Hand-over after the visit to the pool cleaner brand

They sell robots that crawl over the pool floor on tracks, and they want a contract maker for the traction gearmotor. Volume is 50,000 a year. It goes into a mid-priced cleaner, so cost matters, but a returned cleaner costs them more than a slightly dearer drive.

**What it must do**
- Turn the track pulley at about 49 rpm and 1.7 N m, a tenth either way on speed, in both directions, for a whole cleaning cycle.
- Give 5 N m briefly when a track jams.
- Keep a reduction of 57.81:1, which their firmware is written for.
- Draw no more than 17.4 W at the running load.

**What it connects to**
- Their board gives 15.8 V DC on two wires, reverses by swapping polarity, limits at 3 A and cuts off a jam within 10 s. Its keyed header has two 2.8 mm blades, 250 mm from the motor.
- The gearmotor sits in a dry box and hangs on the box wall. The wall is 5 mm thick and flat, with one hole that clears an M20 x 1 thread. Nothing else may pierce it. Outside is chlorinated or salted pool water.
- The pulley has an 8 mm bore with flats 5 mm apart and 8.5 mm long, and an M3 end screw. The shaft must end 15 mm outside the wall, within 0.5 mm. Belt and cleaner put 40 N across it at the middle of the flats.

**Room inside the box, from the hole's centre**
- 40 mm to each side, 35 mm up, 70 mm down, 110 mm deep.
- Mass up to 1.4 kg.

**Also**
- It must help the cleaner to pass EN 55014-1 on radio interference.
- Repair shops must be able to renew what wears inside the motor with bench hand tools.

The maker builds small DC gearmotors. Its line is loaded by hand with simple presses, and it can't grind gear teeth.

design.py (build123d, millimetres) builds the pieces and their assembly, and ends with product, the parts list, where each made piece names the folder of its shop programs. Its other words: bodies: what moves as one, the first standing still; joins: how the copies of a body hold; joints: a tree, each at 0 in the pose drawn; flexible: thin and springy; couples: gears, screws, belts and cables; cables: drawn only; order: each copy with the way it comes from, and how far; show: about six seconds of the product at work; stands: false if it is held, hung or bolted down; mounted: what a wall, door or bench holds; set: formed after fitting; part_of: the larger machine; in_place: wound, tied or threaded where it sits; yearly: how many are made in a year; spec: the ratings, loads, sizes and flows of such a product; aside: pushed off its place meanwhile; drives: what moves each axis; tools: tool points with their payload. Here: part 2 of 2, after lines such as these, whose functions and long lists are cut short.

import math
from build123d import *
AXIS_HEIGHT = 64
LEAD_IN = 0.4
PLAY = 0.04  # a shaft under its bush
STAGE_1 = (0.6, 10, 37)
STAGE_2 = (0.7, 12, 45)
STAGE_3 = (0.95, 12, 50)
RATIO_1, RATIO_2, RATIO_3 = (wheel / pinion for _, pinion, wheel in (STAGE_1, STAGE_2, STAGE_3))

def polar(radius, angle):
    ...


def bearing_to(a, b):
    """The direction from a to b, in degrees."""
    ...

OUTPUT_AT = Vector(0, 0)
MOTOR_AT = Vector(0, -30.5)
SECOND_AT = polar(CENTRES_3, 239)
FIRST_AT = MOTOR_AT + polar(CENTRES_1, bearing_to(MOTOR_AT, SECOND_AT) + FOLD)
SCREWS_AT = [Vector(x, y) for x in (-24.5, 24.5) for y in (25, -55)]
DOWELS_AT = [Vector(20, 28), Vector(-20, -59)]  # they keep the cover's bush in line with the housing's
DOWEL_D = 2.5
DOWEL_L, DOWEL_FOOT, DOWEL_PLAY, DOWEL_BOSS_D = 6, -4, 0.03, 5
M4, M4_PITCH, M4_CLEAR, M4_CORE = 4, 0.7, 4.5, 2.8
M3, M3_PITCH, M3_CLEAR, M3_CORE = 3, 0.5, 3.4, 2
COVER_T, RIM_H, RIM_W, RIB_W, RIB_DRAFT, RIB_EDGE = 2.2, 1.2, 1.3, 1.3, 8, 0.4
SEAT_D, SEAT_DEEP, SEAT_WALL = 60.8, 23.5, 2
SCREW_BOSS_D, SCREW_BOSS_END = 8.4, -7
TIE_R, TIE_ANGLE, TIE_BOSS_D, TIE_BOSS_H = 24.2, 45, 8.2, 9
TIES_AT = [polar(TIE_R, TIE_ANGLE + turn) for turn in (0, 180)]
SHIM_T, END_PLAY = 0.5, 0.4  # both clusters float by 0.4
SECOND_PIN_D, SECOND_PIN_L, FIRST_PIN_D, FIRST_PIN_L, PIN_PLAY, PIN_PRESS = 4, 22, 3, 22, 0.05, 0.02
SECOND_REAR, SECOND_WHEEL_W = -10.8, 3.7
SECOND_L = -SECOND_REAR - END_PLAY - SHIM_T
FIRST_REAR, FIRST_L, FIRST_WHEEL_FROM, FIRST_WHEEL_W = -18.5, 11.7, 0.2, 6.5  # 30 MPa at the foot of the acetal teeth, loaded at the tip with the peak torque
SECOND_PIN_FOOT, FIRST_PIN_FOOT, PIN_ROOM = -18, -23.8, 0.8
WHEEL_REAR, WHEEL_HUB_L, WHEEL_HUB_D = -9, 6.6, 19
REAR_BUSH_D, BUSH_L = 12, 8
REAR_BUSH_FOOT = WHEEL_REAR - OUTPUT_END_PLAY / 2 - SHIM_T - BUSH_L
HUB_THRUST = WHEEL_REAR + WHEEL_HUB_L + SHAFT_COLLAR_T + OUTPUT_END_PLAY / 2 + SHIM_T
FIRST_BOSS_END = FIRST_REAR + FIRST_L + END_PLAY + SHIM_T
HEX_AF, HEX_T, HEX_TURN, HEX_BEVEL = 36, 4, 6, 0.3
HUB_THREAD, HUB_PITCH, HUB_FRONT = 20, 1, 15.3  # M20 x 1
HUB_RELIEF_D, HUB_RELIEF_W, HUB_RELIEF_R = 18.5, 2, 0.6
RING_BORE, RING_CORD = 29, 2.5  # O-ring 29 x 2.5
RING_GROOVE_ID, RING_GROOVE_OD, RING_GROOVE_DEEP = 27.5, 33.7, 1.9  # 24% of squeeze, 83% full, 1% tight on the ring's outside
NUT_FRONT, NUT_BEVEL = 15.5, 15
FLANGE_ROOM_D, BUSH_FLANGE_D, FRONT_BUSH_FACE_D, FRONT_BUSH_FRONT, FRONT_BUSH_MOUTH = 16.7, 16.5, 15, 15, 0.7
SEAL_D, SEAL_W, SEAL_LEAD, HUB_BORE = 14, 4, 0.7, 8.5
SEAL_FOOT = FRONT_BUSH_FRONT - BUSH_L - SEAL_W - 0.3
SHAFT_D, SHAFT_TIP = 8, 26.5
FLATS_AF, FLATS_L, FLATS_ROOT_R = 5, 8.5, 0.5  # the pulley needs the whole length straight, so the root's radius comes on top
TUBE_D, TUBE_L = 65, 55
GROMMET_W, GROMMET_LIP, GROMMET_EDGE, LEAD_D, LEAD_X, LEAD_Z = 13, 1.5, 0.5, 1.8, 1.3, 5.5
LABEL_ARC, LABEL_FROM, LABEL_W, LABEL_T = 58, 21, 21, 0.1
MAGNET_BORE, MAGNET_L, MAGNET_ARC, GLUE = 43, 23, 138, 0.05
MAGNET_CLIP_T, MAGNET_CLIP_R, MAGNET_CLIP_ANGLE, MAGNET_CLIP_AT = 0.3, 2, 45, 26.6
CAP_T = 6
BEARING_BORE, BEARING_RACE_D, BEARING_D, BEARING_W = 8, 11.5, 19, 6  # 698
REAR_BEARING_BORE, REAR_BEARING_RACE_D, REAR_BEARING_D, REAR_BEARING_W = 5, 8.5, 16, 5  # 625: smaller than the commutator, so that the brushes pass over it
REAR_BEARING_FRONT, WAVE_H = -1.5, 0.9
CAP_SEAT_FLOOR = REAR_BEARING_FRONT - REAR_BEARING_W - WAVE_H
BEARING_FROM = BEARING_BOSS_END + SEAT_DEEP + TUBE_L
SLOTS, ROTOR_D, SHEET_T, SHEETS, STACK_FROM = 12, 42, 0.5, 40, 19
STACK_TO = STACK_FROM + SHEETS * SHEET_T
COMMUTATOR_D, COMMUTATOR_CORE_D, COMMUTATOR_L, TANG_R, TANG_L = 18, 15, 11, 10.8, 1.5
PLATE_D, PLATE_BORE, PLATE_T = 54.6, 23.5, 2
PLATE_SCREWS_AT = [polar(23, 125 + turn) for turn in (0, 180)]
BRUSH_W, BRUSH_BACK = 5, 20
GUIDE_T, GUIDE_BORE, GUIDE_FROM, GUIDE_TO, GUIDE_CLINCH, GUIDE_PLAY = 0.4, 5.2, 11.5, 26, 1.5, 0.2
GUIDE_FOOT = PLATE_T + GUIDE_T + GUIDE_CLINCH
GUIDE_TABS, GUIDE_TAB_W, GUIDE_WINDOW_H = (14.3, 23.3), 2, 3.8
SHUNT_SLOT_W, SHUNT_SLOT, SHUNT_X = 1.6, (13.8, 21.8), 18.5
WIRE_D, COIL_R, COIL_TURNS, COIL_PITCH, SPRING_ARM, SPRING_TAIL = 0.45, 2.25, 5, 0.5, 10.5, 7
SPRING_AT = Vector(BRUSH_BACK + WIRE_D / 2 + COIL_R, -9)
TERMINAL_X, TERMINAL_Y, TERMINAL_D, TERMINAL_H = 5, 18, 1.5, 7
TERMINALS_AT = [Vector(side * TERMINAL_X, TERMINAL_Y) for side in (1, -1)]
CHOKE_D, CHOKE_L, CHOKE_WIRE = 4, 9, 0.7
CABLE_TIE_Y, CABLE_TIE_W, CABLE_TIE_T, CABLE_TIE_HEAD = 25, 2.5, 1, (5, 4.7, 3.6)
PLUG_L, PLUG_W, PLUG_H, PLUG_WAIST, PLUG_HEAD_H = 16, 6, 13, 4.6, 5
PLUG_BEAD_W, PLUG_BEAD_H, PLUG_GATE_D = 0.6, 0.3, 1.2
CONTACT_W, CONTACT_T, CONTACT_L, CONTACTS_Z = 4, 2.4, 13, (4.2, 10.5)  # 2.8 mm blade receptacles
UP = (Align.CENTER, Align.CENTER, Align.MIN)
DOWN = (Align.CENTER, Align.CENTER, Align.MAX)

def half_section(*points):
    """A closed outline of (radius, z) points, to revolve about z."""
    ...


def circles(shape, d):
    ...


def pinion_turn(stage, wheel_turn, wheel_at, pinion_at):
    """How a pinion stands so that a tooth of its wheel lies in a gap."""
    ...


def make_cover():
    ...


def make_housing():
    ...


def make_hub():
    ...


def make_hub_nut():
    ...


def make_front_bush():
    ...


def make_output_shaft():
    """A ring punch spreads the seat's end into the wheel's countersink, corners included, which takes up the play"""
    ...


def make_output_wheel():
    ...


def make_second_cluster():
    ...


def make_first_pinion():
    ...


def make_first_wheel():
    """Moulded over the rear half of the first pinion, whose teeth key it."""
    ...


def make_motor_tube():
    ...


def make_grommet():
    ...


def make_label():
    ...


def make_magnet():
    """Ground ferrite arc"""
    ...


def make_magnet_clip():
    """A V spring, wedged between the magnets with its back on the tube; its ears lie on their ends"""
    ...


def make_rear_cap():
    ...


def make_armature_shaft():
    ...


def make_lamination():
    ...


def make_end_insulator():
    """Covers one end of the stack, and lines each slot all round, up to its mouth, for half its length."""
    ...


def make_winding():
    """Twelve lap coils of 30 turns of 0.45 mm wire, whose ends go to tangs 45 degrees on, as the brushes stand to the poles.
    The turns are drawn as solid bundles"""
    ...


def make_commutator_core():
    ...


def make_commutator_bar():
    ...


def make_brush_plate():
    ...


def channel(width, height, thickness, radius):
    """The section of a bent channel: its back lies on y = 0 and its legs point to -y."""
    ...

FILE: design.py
def brush_guide_blank():
    """The guide before its four tabs are clinched."""
    roof = GUIDE_BORE + GUIDE_T
    inner_tab, outer_tab = GUIDE_TABS
    with BuildPart() as guide:
        section = Plane.YZ.offset(GUIDE_FROM) * channel(GUIDE_BORE + 2 * GUIDE_T, roof + GUIDE_FOOT, GUIDE_T, GUIDE_T).moved(Pos(Y=roof))
        extrude(section, amount=GUIDE_TO - GUIDE_FROM, dir=(1, 0, 0))
        with BuildSketch(Plane.XZ):
            for x, end in ((inner_tab - GUIDE_TAB_W / 2, Align.MAX), (outer_tab + GUIDE_TAB_W / 2, Align.MIN)):  # it stands on a shoulder at each end, with the tabs between
                with Locations((x, 0)):
                    Rectangle(GUIDE_TO - GUIDE_FROM, GUIDE_FOOT, align=(end, Align.MAX))
            with Locations(((inner_tab + outer_tab) / 2, GUIDE_WINDOW_H)):  # the spring's arm follows the brush here
                RectangleRounded(outer_tab - inner_tab - GUIDE_TAB_W, 2 * (GUIDE_WINDOW_H + GUIDE_FOOT), 0.5, align=(Align.CENTER, Align.MAX))
        extrude(amount=GUIDE_BORE, both=True, mode=Mode.SUBTRACT)
        with BuildSketch(Plane.XY.offset(roof)):
            with Locations((sum(SHUNT_SLOT) / 2, 0)):
                SlotCenterToCenter(SHUNT_SLOT[1] - SHUNT_SLOT[0], SHUNT_SLOT_W)
        extrude(amount=-GUIDE_T, mode=Mode.SUBTRACT)
    return guide.part


def make_brush_guide():
    with BuildPart() as guide:
        add(brush_guide_blank())
        split(bisect_by=Plane.XY.offset(-PLATE_T - GUIDE_T))
        with Locations(*[(x, side * (GUIDE_BORE + GUIDE_T + GUIDE_CLINCH) / 2, -PLATE_T) for x in GUIDE_TABS for side in (-1, 1)]):  # folded outward under the plate
            Box(GUIDE_TAB_W, GUIDE_T + GUIDE_CLINCH, GUIDE_T, align=DOWN)
    return guide.part


def make_brush():
    with BuildPart() as brush:
        with Locations((BRUSH_BACK, 0, 0)):
            Box(BRUSH_BACK - BRUSH_W, BRUSH_W, BRUSH_W, align=(Align.MAX, Align.CENTER, Align.MIN))
        chamfer(brush.edges().filter_by(Axis.X), 0.4)
        Cylinder(COMMUTATOR_D / 2, BRUSH_W, align=UP, mode=Mode.SUBTRACT)
    return brush.part


def make_brush_spring():
    """Torsion spring: its tail lies against a stop on the plate, its arm on the brush's back."""
    with BuildPart() as spring:
        with BuildLine() as path:
            coil = Helix(COIL_PITCH, COIL_TURNS * COIL_PITCH, COIL_R, center=(0, 0, COIL_PITCH), lefthand=True)
            tail = Line(coil @ 0 - (coil % 0) * SPRING_TAIL, coil @ 0)
            arm = Line(coil @ 1, coil @ 1 + (coil % 1) * SPRING_ARM)
        for leg in (tail, coil, arm):
            with BuildSketch(Plane(origin=leg @ 0, z_dir=leg % 0)):
                Circle(WIRE_D / 2)
            sweep(path=leg, is_frenet=True)
    return spring.part


def make_solder_pin():
    with BuildPart() as pin:
        with Locations((0, 0, -PLATE_T)):
            Cylinder(TERMINAL_D / 2, TERMINAL_H + PLATE_T, align=UP)
        chamfer(pin.edges().sort_by(Axis.Z)[-1], 0.3)
        with Locations((0, 0, -PLATE_T / 2)):  # the collar anchors it
            Cylinder(TERMINAL_D, 0.5)
    return pin.part


def axial_part(body_d, body_l, span):
    """A leaded part along x, with its leads cut to span."""
    with BuildPart() as part:
        Cylinder(body_d / 2, body_l, rotation=(0, 90, 0))
        fillet(part.edges().filter_by(GeomType.CIRCLE), body_d / 5)
        Cylinder(CHOKE_WIRE / 2, span, rotation=(0, 90, 0))
    return part.part


CHOKE_FROM = Vector(TERMINAL_X, TERMINAL_Y)
CHOKE_TO = Vector(GUIDE_TABS[0] + 0.5, GUIDE_BORE / 2 + GUIDE_T + CHOKE_WIRE / 2)
CHOKE_SPAN = (CHOKE_TO - CHOKE_FROM).length - TERMINAL_D / 2
CHOKE_AT = CHOKE_TO + (CHOKE_FROM - CHOKE_TO).normalized() * CHOKE_SPAN / 2
CHOKE_TURN = bearing_to(CHOKE_FROM, CHOKE_TO)


def make_choke():
    with BuildPart() as choke:
        add(axial_part(CHOKE_D, CHOKE_L, CHOKE_SPAN - 0.2).moved(Pos(X=-0.1)))
        with BuildSketch(Plane((CHOKE_SPAN / 2, 0, 0), z_dir=polar(1, 180 - CHOKE_TURN)).offset(-0.4)):  # its end is bent to lie along the guide
            Circle(CHOKE_WIRE / 2)
        extrude(amount=3.5)
    return choke.part


def make_capacitor():
    return axial_part(2.6, 4, 2 * TERMINAL_X - TERMINAL_D)


def make_cable_tie():
    """Drawn tight round both leads; a pull on them brings it against the grommet."""
    with BuildPart() as tie:
        with BuildSketch(Plane.XZ):
            SlotCenterToCenter(2 * LEAD_X, LEAD_D + 2 * CABLE_TIE_T)
            SlotCenterToCenter(2 * LEAD_X, LEAD_D, mode=Mode.SUBTRACT)
        extrude(amount=CABLE_TIE_W / 2, both=True)
        with Locations((0, 0, LEAD_D / 2)):
            Box(*CABLE_TIE_HEAD, align=UP)
    return tie.part


# ---- Standard parts ----


def pan_screw(d, length, head_d, head_h, washer_t, washer_d):
    """Cross-recessed pan head screw on a captive spring washer."""
    top = washer_t + head_h
    with BuildPart() as screw:
        with BuildSketch(Plane.XZ):
            with BuildLine():
                Polyline((0, top), (0, -length), (0.39 * d, -length), (d / 2, 0.12 * d - length), (d / 2, washer_t), (head_d / 2, washer_t), (head_d / 2, washer_t + 0.45 * head_h))
                RadiusArc((head_d / 2, washer_t + 0.45 * head_h), (0.28 * head_d, top), -0.3 * head_d)
                Line((0.28 * head_d, top), (0, top))
            make_face()
        revolve(axis=Axis.Z)
        add(ring(d, washer_d, washer_t, edge=0.2))
        Cylinder(d / 2 + 0.3, washer_t, align=UP)
        for plane in (Plane.XZ, Plane.YZ):
            with BuildSketch(plane):
                Polygon((-0.55 * d, top), (-0.15 * d, top - 0.55 * d), (0.15 * d, top - 0.55 * d), (0.55 * d, top), align=None)
            extrude(amount=0.12 * d, both=True, mode=Mode.SUBTRACT)
        with BuildSketch(Plane.XY.offset(top)):  # the flanks between the four wings
            Rectangle(0.52 * d, 0.52 * d, rotation=45)
        extrude(amount=-0.55 * d, taper=12, mode=Mode.SUBTRACT)
    return screw.part


COVER_SCREW_L, TIE_SCREW_L, PLATE_SCREW_L = 10, 60, 8  # from the head
COVER_WASHER_T, TIE_WASHER_T, PLATE_WASHER_T = 0.9, 1.2, 1.1  # captive spring washers; on the plastic plate, with a plain one


def make_cover_screw():
    return pan_screw(M4, COVER_SCREW_L - COVER_WASHER_T, 7, 2.6, COVER_WASHER_T, 7.2)


def make_plate_screw():
    with BuildPart() as screw:
        add(pan_screw(M3, PLATE_SCREW_L - PLATE_WASHER_T, 5.5, 2, PLATE_WASHER_T, 5.4))
        add(ring(M3 + 0.2, 7, 0.5))
    return screw.part


def make_tie_screw():
    """ISO 4762 head on a captive DIN 7980 washer"""
    r, head, key, tip, top = M4 / 2, 3.5, 3, TIE_WASHER_T - TIE_SCREW_L, TIE_WASHER_T + M4
    with BuildPart() as screw:
        revolve(half_section((0, tip), (r - 0.45, tip), (r, tip + 0.45), (r, 0), (head - 0.5, 0), (head - 0.5, TIE_WASHER_T), (head, TIE_WASHER_T), (head, top - 0.4), (head - 0.4, top), (0, top)), axis=Axis.Z)
        add(ring(M4 + 1, 2 * head, TIE_WASHER_T, edge=0.25))
        with BuildSketch(Plane.XY.offset(top)):
            RegularPolygon(key / 2, 6, major_radius=False)
        extrude(amount=-2.2, mode=Mode.SUBTRACT)
    return screw.part


def ring(bore_d, outer_d, width, edge=0):
    with BuildPart() as part:
        Cylinder(outer_d / 2, width, align=UP)
        Cylinder(bore_d / 2, width, align=UP, mode=Mode.SUBTRACT)
        if edge:
            chamfer(part.edges().filter_by(GeomType.CIRCLE), edge)
    return part.part


def make_shim(d, outer_d):
    return ring(d + 0.06, outer_d, SHIM_T)


def make_rear_bush():
    return ring(SHAFT_D, REAR_BUSH_D, BUSH_L, LEAD_IN)


def make_bearing_inner_ring(bore_d, race_d, width):
    return ring(bore_d, race_d, width)


def make_bearing_outer_ring(race_d, outer_d, width):
    with BuildPart() as outer:
        add(ring(race_d + 0.5, outer_d, width))
        chamfer(circles(outer, outer_d), 0.3)
        with Locations((0, 0, 0), (0, 0, width)):  # the shields lie a little below the faces
            Cylinder(outer_d / 2 - 1.5, 0.6, mode=Mode.SUBTRACT)
    return outer.part


def make_gear_pin(d, length):
    with BuildPart() as pin:
        Cylinder(d / 2, length, align=UP)
        chamfer(pin.edges().filter_by(GeomType.CIRCLE), 0.08 * d)
    return pin.part


def make_wave_washer():
    sheet_t = 0.2
    wave = (WAVE_H - sheet_t) / 2
    rims = [Edge.make_spline([polar(d / 2, a) + Vector(0, 0, wave + wave * math.cos(math.radians(3 * a))) for a in range(0, 360, 10)], periodic=True) for d in (12.8, 15.6)]
    with BuildPart() as washer:
        extrude(Face.make_surface_from_curves(*rims), amount=sheet_t, dir=(0, 0, 1))
    return washer.part


def make_o_ring():
    with BuildPart() as o_ring:
        Torus((RING_BORE + RING_CORD) / 2, RING_CORD / 2)
    return o_ring.part


def make_shaft_seal():
    """Twin lip, with a stainless garter spring and grease between the lips; its open side faces the water."""
    r, room = (SHAFT_D - PLAY) / 2, (SEAL_D - SHAFT_D + PLAY) / 2
    case = [(0.93, 0), (1, 0.1), (1, 0.9), (0.93, 1), (0.76, 1), (0.72, 0.95), (0.72, 0.28)]
    lips = [(0.4, 0.28), (0.34, 0.42), (0.5, 0.56), (0.5, 0.88), (0.4, 0.95), (0.3, 0.95), (0, 0.72), (0.24, 0.28), (0, 0.1), (0, 0.04), (0.3, 0)]
    with BuildPart() as seal:
        revolve(half_section(*[(r + a * room, b * SEAL_W) for a, b in case + lips]), axis=Axis.Z)
    return seal.part


def contact_places():
    """The lower blade stands upright and the upper lies flat, which keys the plug."""
    return [Pos(PLUG_L - 1 - CONTACT_L, 0, z) * Rot(X=turn) for z, turn in zip(CONTACTS_Z, (90, 0))]


def make_plug_housing():
    with BuildPart() as plug:
        with BuildSketch(Plane.YZ) as section:
            with Locations((0, PLUG_H)):
                Rectangle(PLUG_W, PLUG_HEAD_H, align=(Align.CENTER, Align.MAX))
                Rectangle(PLUG_WAIST, PLUG_H - 0.6, align=(Align.CENTER, Align.MAX))
            with Locations(*[(side * (PLUG_W - 1.2) / 2, 0.7) for side in (-1, 1)]):  # guide ribs
                Rectangle(1.2, 1.4)
            fillet(section.vertices(), 0.2)
            with Locations((0, PLUG_H)):  # a bead runs along each upper edge
                Rectangle(PLUG_W - 2 * PLUG_BEAD_W, 2 * PLUG_BEAD_H, mode=Mode.SUBTRACT)
        extrude(amount=PLUG_L)
        with Locations((PLUG_L / 2, 0, PLUG_H - PLUG_BEAD_H)):  # gate mark
            Cylinder(PLUG_GATE_D / 2, PLUG_BEAD_H, mode=Mode.SUBTRACT)
        with Locations(*contact_places()):
            with Locations((CONTACT_L, 0, 0)):
                Box(PLUG_L, CONTACT_W, CONTACT_T, align=(Align.MAX, Align.CENTER, Align.CENTER), mode=Mode.SUBTRACT)
                Box(PLUG_L, 3.2, 0.9, mode=Mode.SUBTRACT)  # for a 2.8 x 0.8 blade
            with Locations((CONTACT_L, 0, -0.8)):
                Box(PLUG_L, 1.4, 0.8, mode=Mode.SUBTRACT)  # latch window
    return plug.part


def make_plug_contact():
    with BuildPart() as contact:
        with BuildSketch(Plane.YZ.offset(CONTACT_L)):
            RectangleRounded(CONTACT_W, CONTACT_T, 0.8)
        extrude(amount=-CONTACT_L / 2)
        with BuildSketch(Plane.YZ.offset(CONTACT_L)):
            Rectangle(3, 0.8)
        extrude(amount=1 - CONTACT_L / 2, mode=Mode.SUBTRACT)
        with BuildSketch(Plane.YZ):  # crimp barrel
            Circle(CONTACT_T / 2 - 0.1)
        extrude(amount=CONTACT_L / 2)
    return contact.part


# ---- Places ----

CASE = Pos(Z=AXIS_HEIGHT) * Plane.XZ.location
MOTOR = CASE * Pos(MOTOR_AT.X, MOTOR_AT.Y, -SEAT_DEEP - TUBE_L)
PLATE = MOTOR * Pos(Z=PLATE_T)
PLUG = Pos(5, -32, 1.5) * Rot(Z=-77) * Rot(Y=-15) * Rot(X=31)
OUTPUT_TURN = HEX_TURN
SECOND_TURN = pinion_turn(STAGE_3, OUTPUT_TURN, OUTPUT_AT, SECOND_AT)
FIRST_TURN = pinion_turn(STAGE_2, SECOND_TURN, SECOND_AT, FIRST_AT)
ARMATURE_TURN = pinion_turn(STAGE_1, FIRST_TURN, FIRST_AT, MOTOR_AT)
OUTPUT = CASE * Rot(Z=OUTPUT_TURN)
SECOND = CASE * Pos(SECOND_AT) * Rot(Z=SECOND_TURN)
FIRST = CASE * Pos(FIRST_AT) * Rot(Z=FIRST_TURN)
ARMATURE = MOTOR * Rot(Z=ARMATURE_TURN)
STACK_MIDDLE = (STACK_FROM + STACK_TO) / 2
BOTH_SIDES = (Rot(Z=0), Rot(Z=180))

if __name__ == "__main__":
    cover_screw, tie_screw, plate_screw = make_cover_screw(), make_tie_screw(), make_plate_screw()
    output_shim, second_shim, first_shim = make_shim(SHAFT_D, 14), make_shim(SECOND_PIN_D, 8), make_shim(FIRST_PIN_D, 6)
    magnet, magnet_clip, label = make_magnet(), make_magnet_clip(), make_label()
    lamination, insulator, bar = make_lamination(), make_end_insulator(), make_commutator_bar()
    guide, brush, spring, solder_pin, choke = make_brush_guide(), make_brush(), make_brush_spring(), make_solder_pin(), make_choke()
    contact, dowel = make_plug_contact(), make_gear_pin(DOWEL_D, DOWEL_L)
    assembly = Compound(children=[
        CASE * make_housing(),  # Housing-1
        CASE * make_cover(),  # Cover-1
        *[CASE * Pos(at.X, at.Y, COVER_T) * Rot(Z=15) * cover_screw for at in SCREWS_AT],  # Cover screw
        *[CASE * Pos(at.X, at.Y, DOWEL_FOOT) * dowel for at in DOWELS_AT],  # Dowel
        CASE * Rot(Z=30 + HEX_TURN) * make_hub(),  # Hub-1
        CASE * Pos(Z=NUT_FRONT - HEX_T) * Rot(Z=HEX_TURN) * make_hub_nut(),  # Hub nut-1
        CASE * Pos(Z=COVER_T + HEX_T - RING_GROOVE_DEEP + RING_CORD / 2) * make_o_ring(),  # O-ring-1
        CASE * Pos(Z=SEAL_FOOT) * make_shaft_seal(),  # Shaft seal-1
        CASE * Pos(Z=FRONT_BUSH_FRONT - BUSH_L) * make_front_bush(),  # Front bush-1
        CASE * Pos(Z=REAR_BUSH_FOOT) * make_rear_bush(),  # Rear bush-1
        OUTPUT * make_output_shaft(),  # Output shaft-1
        OUTPUT * Pos(Z=WHEEL_REAR) * make_output_wheel(),  # Output wheel-1
        *[CASE * Pos(Z=z) * output_shim for z in (REAR_BUSH_FOOT + BUSH_L, HUB_THRUST - SHIM_T)],  # Output washer
        SECOND * Pos(Z=SECOND_PIN_FOOT) * make_gear_pin(SECOND_PIN_D, SECOND_PIN_L),  # Second pin-1
        SECOND * Pos(Z=SECOND_REAR) * make_second_cluster(),  # Second cluster-1
        *[SECOND * Pos(Z=z) * second_shim for z in (SECOND_REAR - SHIM_T, -SHIM_T)],  # Second washer
        FIRST * Pos(Z=FIRST_PIN_FOOT) * make_gear_pin(FIRST_PIN_D, FIRST_PIN_L),  # First pin-1
        FIRST * Pos(Z=FIRST_REAR) * make_first_pinion(),  # First pinion-1
        FIRST * Pos(Z=FIRST_REAR + FIRST_WHEEL_FROM) * make_first_wheel(),  # First wheel-1
        *[FIRST * Pos(Z=z) * first_shim for z in (FIRST_REAR - SHIM_T, FIRST_BOSS_END - SHIM_T)],  # First washer
        MOTOR * make_motor_tube(),  # Motor tube-1
        *[MOTOR * Pos(Z=STACK_MIDDLE - MAGNET_L / 2) * Rot(Z=TIE_ANGLE) * side * magnet for side in BOTH_SIDES],  # Magnet
        *[MOTOR * Rot(Z=TIE_ANGLE) * side * Pos(MAGNET_CLIP_AT, 0, STACK_MIDDLE) * magnet_clip for side in BOTH_SIDES],  # Magnet clip
        MOTOR * make_grommet(),  # Grommet-1
        *[MOTOR * Pos(Z=LABEL_FROM) * Rot(Z=turn) * label for turn in (0, 190)],  # Label
        MOTOR * make_rear_cap(),  # Rear cap-1
        *[MOTOR * Pos(at.X, at.Y, -CAP_T) * Rot(X=180) * tie_screw for at in TIES_AT],  # Tie screw
        MOTOR * Pos(Z=CAP_SEAT_FLOOR) * make_wave_washer(),  # Wave washer-1
        MOTOR * Pos(Z=BEARING_FROM) * make_bearing_outer_ring(BEARING_RACE_D, BEARING_D, BEARING_W),  # Bearing outer ring-1
        ARMATURE * Pos(Z=BEARING_FROM) * make_bearing_inner_ring(BEARING_BORE, BEARING_RACE_D, BEARING_W),  # Bearing inner ring-1
        MOTOR * Pos(Z=CAP_SEAT_FLOOR + WAVE_H) * make_bearing_outer_ring(REAR_BEARING_RACE_D, REAR_BEARING_D, REAR_BEARING_W),  # Rear bearing outer ring-1
        ARMATURE * Pos(Z=CAP_SEAT_FLOOR + WAVE_H) * make_bearing_inner_ring(REAR_BEARING_BORE, REAR_BEARING_RACE_D, REAR_BEARING_W),  # Rear bearing inner ring-1
        ARMATURE * make_armature_shaft(),  # Armature shaft-1
        *[ARMATURE * Pos(Z=STACK_TO - (k + 1) * SHEET_T) * lamination for k in range(SHEETS)],  # Lamination
        *[ARMATURE * Pos(Z=z) * Rot(X=turn) * insulator for z, turn in ((STACK_TO, 0), (STACK_FROM, 180))],  # End insulator
        ARMATURE * Pos(Z=STACK_MIDDLE) * make_winding(),  # Winding-1
        ARMATURE * make_commutator_core(),  # Commutator core-1
        *[ARMATURE * Rot(Z=360 * k / SLOTS) * bar for k in range(SLOTS)],  # Commutator bar
        PLATE * make_brush_plate(),  # Brush plate-1
        *[PLATE * Pos(at) * plate_screw for at in PLATE_SCREWS_AT],  # Plate screw
        *[PLATE * side * guide for side in BOTH_SIDES],  # Brush guide
        *[PLATE * side * brush for side in BOTH_SIDES],  # Brush
        *[PLATE * side * Pos(SPRING_AT) * Rot(Z=180) * spring for side in BOTH_SIDES],  # Brush spring
        *[PLATE * Pos(at) * solder_pin for at in TERMINALS_AT],  # Solder pin
        *[PLATE * Pos(Z=CHOKE_D / 2) * Rot(Y=flip) * Pos(CHOKE_AT) * Rot(Z=CHOKE_TURN) * choke for flip in (0, 180)],  # Choke
        PLATE * Pos(0, TERMINAL_Y, CHOKE_D / 2) * make_capacitor(),  # Capacitor-1
        MOTOR * Pos(0, CABLE_TIE_Y, LEAD_Z) * make_cable_tie(),  # Cable tie-1
        PLUG * make_plug_housing(),  # Plug housing-1
        *[PLUG * place * contact for place in contact_places()],  # Plug contact
    ])

FRONT, BACK, ABOVE, BELOW = [0, -1, 0], [0, 1, 0], [0, 0, 1], [0, 0, -1]
ACROSS_POLES = [math.sin(math.radians(TIE_ANGLE)), 0, -math.cos(math.radians(TIE_ANGLE))]
RATIO = RATIO_1 * RATIO_2 * RATIO_3
MOTOR_RPM, MOTOR_NM, MESH_EFFICIENCY = 2850, 0.04, 0.9
OUTPUT_NM = round(MOTOR_NM * RATIO * MESH_EFFICIENCY**3, 1)


def point(place, x=0, y=0, z=0):
    return list((place * Pos(x, y, z)).position)


def copies(name, count):
    return [f"{name}-{k + 1}" for k in range(count)]


def put(*names, way=FRONT, travel=40):
    return {"put": list(names), "from": way, "travel": travel}


def cable(d, finish, points):
    """A smooth run through the points; it leaves each one along the chord between its neighbours."""
    at = [Vector(*p) for p in points]
    ways = [(at[min(k + 1, len(at) - 1)] - at[max(k - 1, 0)]).normalized() for k in range(len(at))]
    return {"d": d, "finish": finish, "through": [["frame", list(p), list(way)] for p, way in zip(at, ways)]}


def lead(finish, side, slack, contact_z):
    """From a solder pin, through the grommet, along its slack to a plug contact."""
    inside = [point(MOTOR, side * x, y, LEAD_Z) for x, y in ((TERMINAL_X - 0.5, TERMINAL_Y + 0.6), (LEAD_X + 1, 21), (LEAD_X, 24), (LEAD_X, 27.5), (LEAD_X, 31), (LEAD_X, 33))]
    return cable(LEAD_D, finish, inside + slack + [point(PLUG, x, 0, contact_z) for x in (-2, PLUG_L - 1 - CONTACT_L)])


def shunt(side):
    """From the brush's top, through the guide's slot and over to its roof, where it is soldered; slack for 4.5 of wear."""
    rise, roof = 3, GUIDE_BORE + GUIDE_T
    arch = [(SHUNT_X + rise - rise * math.cos(math.radians(a)), roof + 1 + rise * math.sin(math.radians(a))) for a in range(0, 181, 30)]
    return cable(0.8, "copper", [point(PLATE * side, x, 0, z) for x, z in ((SHUNT_X, BRUSH_W), *arch, (SHUNT_X + 2 * rise, roof))])


RED_SLACK = [(0.6, 72.5, 70), (-2.3, 71.5, 73.5), (-7, 71, 75), (-12.4, 71.5, 74.8), (-22.7, 75.8, 70.5), (-31, 84, 64), (-42, 93, 59), (-55, 105, 52), (-65, 117, 45), (-68, 124, 40.5), (-67.5, 127.5, 35.5), (-64, 127, 30.5), (-60, 121, 27), (-58, 111, 25), (-58, 96, 20), (-59, 81, 15),
             (-56, 69, 11), (-48, 61, 7), (-32, 42, 2), (-25, 34, 1), (-12, 14, 1), (-6, 1, 1), (-4, -15, 1), (-3, -22, 1.8)]
BLACK_SLACK = [(-1.9, 73.1, 69), (-4.2, 73.4, 71.6), (-7.8, 73.8, 72.6), (-11.5, 74, 72), (-15.7, 74, 70.5), (-27, 71, 68), (-47, 62, 62), (-57, 57, 59), (-66, 55, 56), (-74, 61, 52), (-82, 73, 47), (-85, 89, 42), (-83, 101, 39), (-76, 111, 36), (-66, 115, 34),
               (-56, 112, 32), (-39, 95, 26), (-31, 70, 15), (-29, 56, 9), (-27, 43, 4), (-24, 36, 3.5), (-20, 26, 3), (-16, 16, 1.5), (-10, 1, 1), (-8, -6, 1.3), (-5, -14, 3.5), (-3, -22, 6)]

HOUSING_TAPS = [(at, 0, SCREW_BOSS_END) for at in SCREWS_AT] + [(MOTOR_AT + at, -SEAT_DEEP - TIE_BOSS_H, SEAT_WALL - SEAT_DEEP) for at in TIES_AT]
PLUG_NAME = "2-way plug with 2.8 mm blade receptacles, 10 A"
COMMUTATOR_NAME = "12-bar hook commutator 18 x 8 x 11"
LAMINATIONS, BARS = copies("Lamination", SHEETS), copies("Commutator bar", SLOTS)
INNER_RINGS = ["Bearing inner ring-1", "Rear bearing inner ring-1"]

product = {
    "name": "Pool robot traction gearmotor, 15.8 V, 57.81:1",
    "yearly": 50000,
    "pieces": {
        "Housing": {"folder": "housing", "material": "zinc", "finish": "#62676a zinc",
                    "threads": [{"male": False, "d": M4, "pitch": M4_PITCH, "from": [at.X, at.Y, start], "to": [at.X, at.Y, end]} for at, start, end in HOUSING_TAPS]},
        "Cover": {"folder": "cover", "material": "zinc", "finish": "#62676a zinc"},
        "Rear cap": {"folder": "rear_cap", "material": "zinc", "finish": "#62676a zinc"},
        "Motor tube": {"folder": "motor_tube", "material": "mild steel S235", "finish": "gloss black paint"},
        "Hub": {"folder": "hub", "material": "brass CW617N", "finish": "#86692a brass", "set": True,
                "threads": [{"male": True, "d": HUB_THREAD, "pitch": HUB_PITCH, "from": [0, 0, HUB_FRONT], "to": [0, 0, COVER_T + HEX_T + HUB_RELIEF_W]}]},
        "Hub nut": {"folder": "hub_nut", "material": "brass C360", "finish": "#3f4434 darkened brass",
                    "threads": [{"male": False, "d": HUB_THREAD, "pitch": HUB_PITCH, "from": [0, 0, HEX_T], "to": [0, 0, 0]}]},
        "Front bush": {"folder": "front_bush", "material": "sintered bronze", "finish": "#7a4630 bronze"},
        "Output shaft": {"folder": "output_shaft", "material": "stainless steel 316", "finish": "stainless steel", "set": True},  # cold-drawn bar +C800: 500 MPa proof, against 215 in the flats at peak
        "Output wheel": {"folder": "output_wheel", "material": "sintered steel", "finish": "dark steel"},
        "Second cluster": {"folder": "second_cluster", "material": "sintered steel", "finish": "dark steel"},
        "First pinion": {"folder": "first_pinion", "material": "sintered steel", "finish": "dark steel"},
        "First wheel": {"folder": "first_wheel", "material": "acetal (POM)", "finish": "white plastic"},
        "Armature shaft": {"folder": "armature_shaft", "material": "steel C45", "finish": "steel"},
        "Lamination": {"folder": "lamination", "material": "electrical steel M400-50A", "finish": "steel"},
        "End insulator": {"folder": "end_insulator", "material": "PA6", "finish": "green plastic"},
        "Magnet clip": {"folder": "magnet_clip", "material": "spring steel", "finish": "steel", "flexible": True},
        "Brush plate": {"folder": "brush_plate", "material": "PA6-GF30", "finish": "black plastic"},
        "Brush guide": {"folder": "brush_guide", "material": "brass C260", "finish": "brass", "set": True},

        "Brush spring": {"folder": "brush_spring", "material": "stainless spring steel 301", "finish": "stainless steel", "flexible": True},
        "Grommet": {"folder": "grommet", "material": "rubber NBR", "finish": "black rubber"},
        "Cover screw": {"bought": "pan head screw with captive spring washer M4 x 10, JIS B 1188", "material": "steel", "finish": "#5e5750 steel", "grams": 1.8,
                        "threads": [{"male": True, "d": M4, "pitch": M4_PITCH, "from": [0, 0, 0], "to": [0, 0, COVER_WASHER_T - COVER_SCREW_L]}]},
        "Tie screw": {"bought": "socket cap screw with captive spring washer M4 x 60", "material": "steel", "finish": "zinc steel", "grams": 7.2,
                      "threads": [{"male": True, "d": M4, "pitch": M4_PITCH, "from": [0, 0, TIE_WASHER_T - TIE_SCREW_L + 20], "to": [0, 0, TIE_WASHER_T - TIE_SCREW_L]}]},
        "Plate screw": {"bought": "pan head screw with captive spring and plain washers M3 x 8, JIS B 1188", "material": "steel", "finish": "zinc steel", "grams": 0.9,
                        "threads": [{"male": True, "d": M3, "pitch": M3_PITCH, "from": [0, 0, 0], "to": [0, 0, PLATE_WASHER_T - PLATE_SCREW_L]}]},
        "O-ring": {"bought": "ORING 29x2.5", "material": "rubber NBR", "finish": "black rubber"},
        "Shaft seal": {"bought": "rotary shaft seal 8 x 14 x 4, type AS, nbr, stainless spring", "material": "rubber", "finish": "black rubber", "grams": 0.9},
        "Rear bush": {"bought": "sintered bronze bush 8 x 12 x 8", "material": "sintered bronze SINT-A50, oil-soaked", "finish": "bronze", "grams": 3.3},
        "Output washer": {"bought": "shim ring 8 x 14 x 0.5, steel, DIN 988", "material": "steel", "finish": "steel", "grams": 0.4},
        "Second washer": {"bought": "shim ring 4 x 8 x 0.5, steel, DIN 988", "material": "steel", "finish": "steel", "grams": 0.15},
        "First washer": {"bought": "shim ring 3 x 6 x 0.5, steel, DIN 988", "material": "steel", "finish": "steel", "grams": 0.08},
        "Second pin": {"bought": "hardened dowel pin 4 m6 x 22, steel, ISO 8734", "material": "hardened steel, 60 HRC", "finish": "ground steel", "grams": 2.2},
        "First pin": {"bought": "hardened dowel pin 3 m6 x 22, steel, ISO 8734", "material": "hardened steel, 60 HRC", "finish": "ground steel", "grams": 1.2},
        "Dowel": {"bought": "hardened dowel pin 2.5 m6 x 6, steel, ISO 8734", "material": "hardened steel, 60 HRC", "finish": "#6b6a66 steel", "grams": 0.23},
        "Bearing outer ring": {"bought": "BEARING 698"},  # both bearings are shielded, with clearance C3
        "Bearing inner ring": {"bought": "BEARING 698"},
        "Rear bearing outer ring": {"bought": "BEARING 625"},
        "Rear bearing inner ring": {"bought": "BEARING 625"},
        "Wave washer": {"bought": "wave spring washer for bearing 625, 15.6 x 12.8 x 0.2, 20 N", "material": "spring steel", "finish": "bright steel", "grams": 0.1, "flexible": True},
        "Magnet": {"bought": "ferrite arc magnet Y30, R29 x R21.5 x 23, 138 deg", "material": "ferrite", "finish": "dark grey", "grams": 51},
        "Winding": {"bought": "enamelled copper wire 0.45 mm, 42 m", "material": "copper", "finish": "copper", "grams": 60},
        "Commutator core": {"bought": COMMUTATOR_NAME, "material": "bakelite", "finish": "#3a2418 plastic", "grams": 1.6},
        "Commutator bar": {"bought": COMMUTATOR_NAME, "material": "copper", "finish": "copper", "grams": 0.7},
        "Brush": {"bought": "copper-graphite brush 5 x 5 x 11 with shunt, 3 A", "material": "copper graphite", "finish": "black", "grams": 0.9},
        "Solder pin": {"bought": "collared solder pin 1.5 x 9, tinned brass", "material": "brass", "finish": "tin", "grams": 0.15},
        "Choke": {"bought": "rod core suppression choke 4.7 uH 3 A", "material": "copper", "finish": "copper", "grams": 0.7},
        "Capacitor": {"bought": "axial ceramic capacitor 100 nF 50 V", "material": "ceramic", "finish": "yellow plastic", "grams": 0.15},
        "Cable tie": {"bought": "nylon tie, 2.5 wide, 80 N, drawn tight round two leads", "material": "PA6", "finish": "white plastic", "grams": 0.1},
        "Label": {"bought": "self-adhesive rating label 33 x 21", "material": "PET", "finish": "#c4c4c6 plastic", "grams": 0.1},
        "Plug housing": {"bought": PLUG_NAME, "material": "PA6", "finish": "#b9b896 plastic", "grams": 0.9},
        "Plug contact": {"bought": PLUG_NAME, "material": "brass", "finish": "tin", "grams": 0.35},
    },
    "bodies": {
        "frame": ["Housing-1"],
        "output": ["Output shaft-1", "Output wheel-1"],
        "second cluster": ["Second cluster-1"],
        "first cluster": ["First pinion-1", "First wheel-1"],
        "armature": ["Armature shaft-1", *LAMINATIONS, *copies("End insulator", 2), "Winding-1", "Commutator core-1", *BARS, *INNER_RINGS],
    },
    "joins": [
        ["Hub-1", "Cover-1", "press"], ["Hub-1", "Cover-1", "stake"],
        ["Shaft seal-1", "Hub-1", "press"], ["Front bush-1", "Hub-1", "press"],
        *[[name, "Housing-1", "press"] for name in ("Rear bush-1", "Second pin-1", "First pin-1", *copies("Dowel", 2))],
        ["Output shaft-1", "Output wheel-1", "stake"],
        ["First wheel-1", "First pinion-1", "overmould"],
        *[[name, "Armature shaft-1", "press"] for name in (*LAMINATIONS, "Commutator core-1", *INNER_RINGS)],
        *[["Winding-1", name, "weld"] for name in BARS],  # hot-staked under the tangs
        *[["Winding-1", name, "glue"] for name in copies("End insulator", 2)],  # trickle varnish, which also coats stack and shaft
        *[[name, "Motor tube-1", "glue"] for name in (*copies("Magnet", 2), *copies("Label", 2))],
        *[[name, "Brush plate-1", "stake"] for name in copies("Brush guide", 2)],  # the tabs are folded over
        *[["Brush plate-1", name, "overmould"] for name in copies("Solder pin", 2)],
        *[[f"Choke-{k}", f"{end}-{k}", "solder"] for k in (1, 2) for end in ("Solder pin", "Brush guide")],
        *[["Capacitor-1", name, "solder"] for name in copies("Solder pin", 2)],
    ],
    "joints": [
        {"name": "output", "type": "hinge", "on": "frame", "moves": "output", "at": point(OUTPUT), "axis": FRONT},
        {"name": "second cluster", "type": "hinge", "on": "frame", "moves": "second cluster", "at": point(SECOND, z=SECOND_REAR + SECOND_L / 2), "axis": FRONT},
        {"name": "first cluster", "type": "hinge", "on": "frame", "moves": "first cluster", "at": point(FIRST, z=FIRST_REAR + FIRST_L / 2), "axis": FRONT},
        {"name": "armature", "type": "hinge", "on": "frame", "moves": "armature", "at": point(MOTOR, z=STACK_MIDDLE), "axis": FRONT},
    ],
    "couples": [
        {"follows": "second cluster", "drive": "output", "ratio": -RATIO_3, "between": ["Second cluster-1", "Output wheel-1"]},
        {"follows": "first cluster", "drive": "second cluster", "ratio": -RATIO_2, "between": ["First pinion-1", "Second cluster-1"]},
        {"follows": "armature", "drive": "first cluster", "ratio": -RATIO_1, "between": ["Armature shaft-1", "First wheel-1"]},
    ],
    # 0.41 mWb a pole and 720 conductors give 0.046 N m/A; with 1.5 ohm, 15.8 V turns 0.04 N m at 2,800 rpm on 1.05 A.
    # peak: at the 3 A limit of the cleaner's bridge. That board's overload cut-out must stop a jammed drive within 10 s, which warms the winding by 6 K
    "drives": [{"joint": "output", "by": ["Magnet-1", "Winding-1"], "rated": OUTPUT_NM, "peak": 5, "speed": round(MOTOR_RPM / RATIO * 6), "brake": False}],
    "tools": [{"on": "Output shaft-1", "at": point(OUTPUT, z=SHAFT_TIP - FLATS_L / 2), "payload_kg": 4}],
    # One rail: 15.8 V DC, 1.1 A running and 3 A at most, from the H-bridge on the cleaner's own board, which senses the current, and stops and reverses the motor.
    # Motor: plug contact 1, red lead (0.5 mm2), solder pin 1, choke 1, guide 1, shunt, brush 1, commutator, winding,
    # and back by brush 2, shunt, guide 2, choke 2, solder pin 2 and the black lead to plug contact 2. The capacitor bridges the pins.
    # The unit has no brake, encoder, sensor, stop button or fan.
    "cables": [
        lead("#b3203a plastic", 1, RED_SLACK, CONTACTS_Z[0]),
        lead("black plastic", -1, BLACK_SLACK, CONTACTS_Z[1]),
        *[shunt(side) for side in BOTH_SIDES],
    ],
    "order": [
        {"group": "stack", "steps": [{"put": LAMINATIONS[:1]}, *[put(name, way=BACK, travel=5) for name in LAMINATIONS[1:]]]},  # the die stacks and interlocks the sheets
        {"group": "armature", "steps": [
            {"put": ["Armature shaft-1"]},
            put("@stack", way=BACK, travel=60),
            put("End insulator-1", travel=60),
            put("End insulator-2", way=BACK, travel=60),
            put("Commutator core-1", *BARS, way=BACK),  # the press's nest clocks the tangs to a slot's mouth
            {"put": ["Winding-1"], "in_place": "wound"},
            # once varnished, it runs on its journals: the bars are skimmed from 18.2 to 18, within 0.01, and the teeth are milled to balance it to G6.3
            put("Bearing inner ring-1", "Bearing outer ring-1"),
            put("Rear bearing inner ring-1", "Rear bearing outer ring-1", way=BACK),
        ]},
        {"group": "brush gear", "steps": [
            {"put": copies("Solder pin", 2)},
            put("Brush plate-1"),  # moulded round the pins, not pushed on
            *[put(*copies(name, 2)) for name in ("Brush spring", "Brush", "Brush guide", "Choke")],
            put("Capacitor-1"),
        ]},
        {"group": "magnets", "steps": [{"put": ["Magnet-1"]}, put(*copies("Magnet clip", 2), way=ACROSS_POLES), put("Magnet-2", way=ACROSS_POLES)]},  # on a mandrel
        {"group": "stator", "steps": [
            {"put": ["Motor tube-1"]},
            put("@magnets", travel=60),
        ]},
        {"group": "gear case", "steps": [{"put": ["Housing-1"]}, put("Rear bush-1", "Second pin-1", "First pin-1", *copies("Dowel", 2))]},
        {"group": "output", "steps": [{"put": ["Output shaft-1"]}, put("Output wheel-1", way=BACK)]},
        {"group": "first cluster", "steps": [{"put": ["First pinion-1"]}, put("First wheel-1", way=BACK)]},  # moulded on, not pushed on
        {"group": "cover", "steps": [{"put": ["Cover-1"]}, put("Hub-1")]},
        {"group": "plug", "steps": [{"put": ["Plug housing-1", *copies("Plug contact", 2)]}]},
        {"put": ["Rear cap-1"]},
        put("Wave washer-1"),
        put("@brush gear"),
        put(*copies("Plate screw", 2)),
        put("Grommet-1"),  # it comes on the leads, which are then soldered to the pins
        {"put": ["Cable tie-1"], "in_place": "tied"},
        {**put("@armature"), "aside": {"Brush-1": [0.5, 0, 0], "Brush-2": [-0.5, 0, 0]}},  # the brushes are held back while the commutator enters
        put("@stator", travel=80),
        put("@gear case"),
        put(*copies("Tie screw", 2), way=BACK, travel=80),
        put("First washer-1", "Second washer-1", "Output washer-1"),
        put("@first cluster"),
        put("Second cluster-1"),
        put("@output"),
        put("First washer-2", "Second washer-2", "Output washer-2"),  # 5 g of grease on teeth, pins and seal is left out
        put("@cover"),
        put(*copies("Cover screw", 4)),
        put("Shaft seal-1"),  # over a thin, tapered fitting sleeve that covers the flats and their shoulders
        put("Front bush-1"),  # the press holds the hub by its thread
        put("O-ring-1"),  # it is squeezed once the nut draws the motor box's wall onto it
        put("Hub nut-1"),
        put("Label-1", way=ABOVE),
        put("Label-2", way=BELOW),
        put("@plug"),  # the contacts are first crimped to the leads
    ],
    "show": [{"move": {"output": 888}, "seconds": 3, "steady": True}, {"move": {"output": 888}, "seconds": 0.5}, {"move": {"output": 148}, "seconds": 2.5, "steady": True}],
    "stands": False,
    "mounted": ["Hub-1"],
    "part_of": "pool cleaning robot",
    "spec": {
        "grams": 1200,
        "volts": 15.8,
        "watts": 17.4,
        "mates": [["Hub-1", "M20x1"], ["Output shaft-1", "M3"]],
        "loads": [{"joint": "output", "newton_metres": OUTPUT_NM}, {"on": "Output shaft-1", "newtons": 40, "way": BELOW, "at": point(OUTPUT, z=SHAFT_TIP - FLATS_L / 2)}],
    },
}
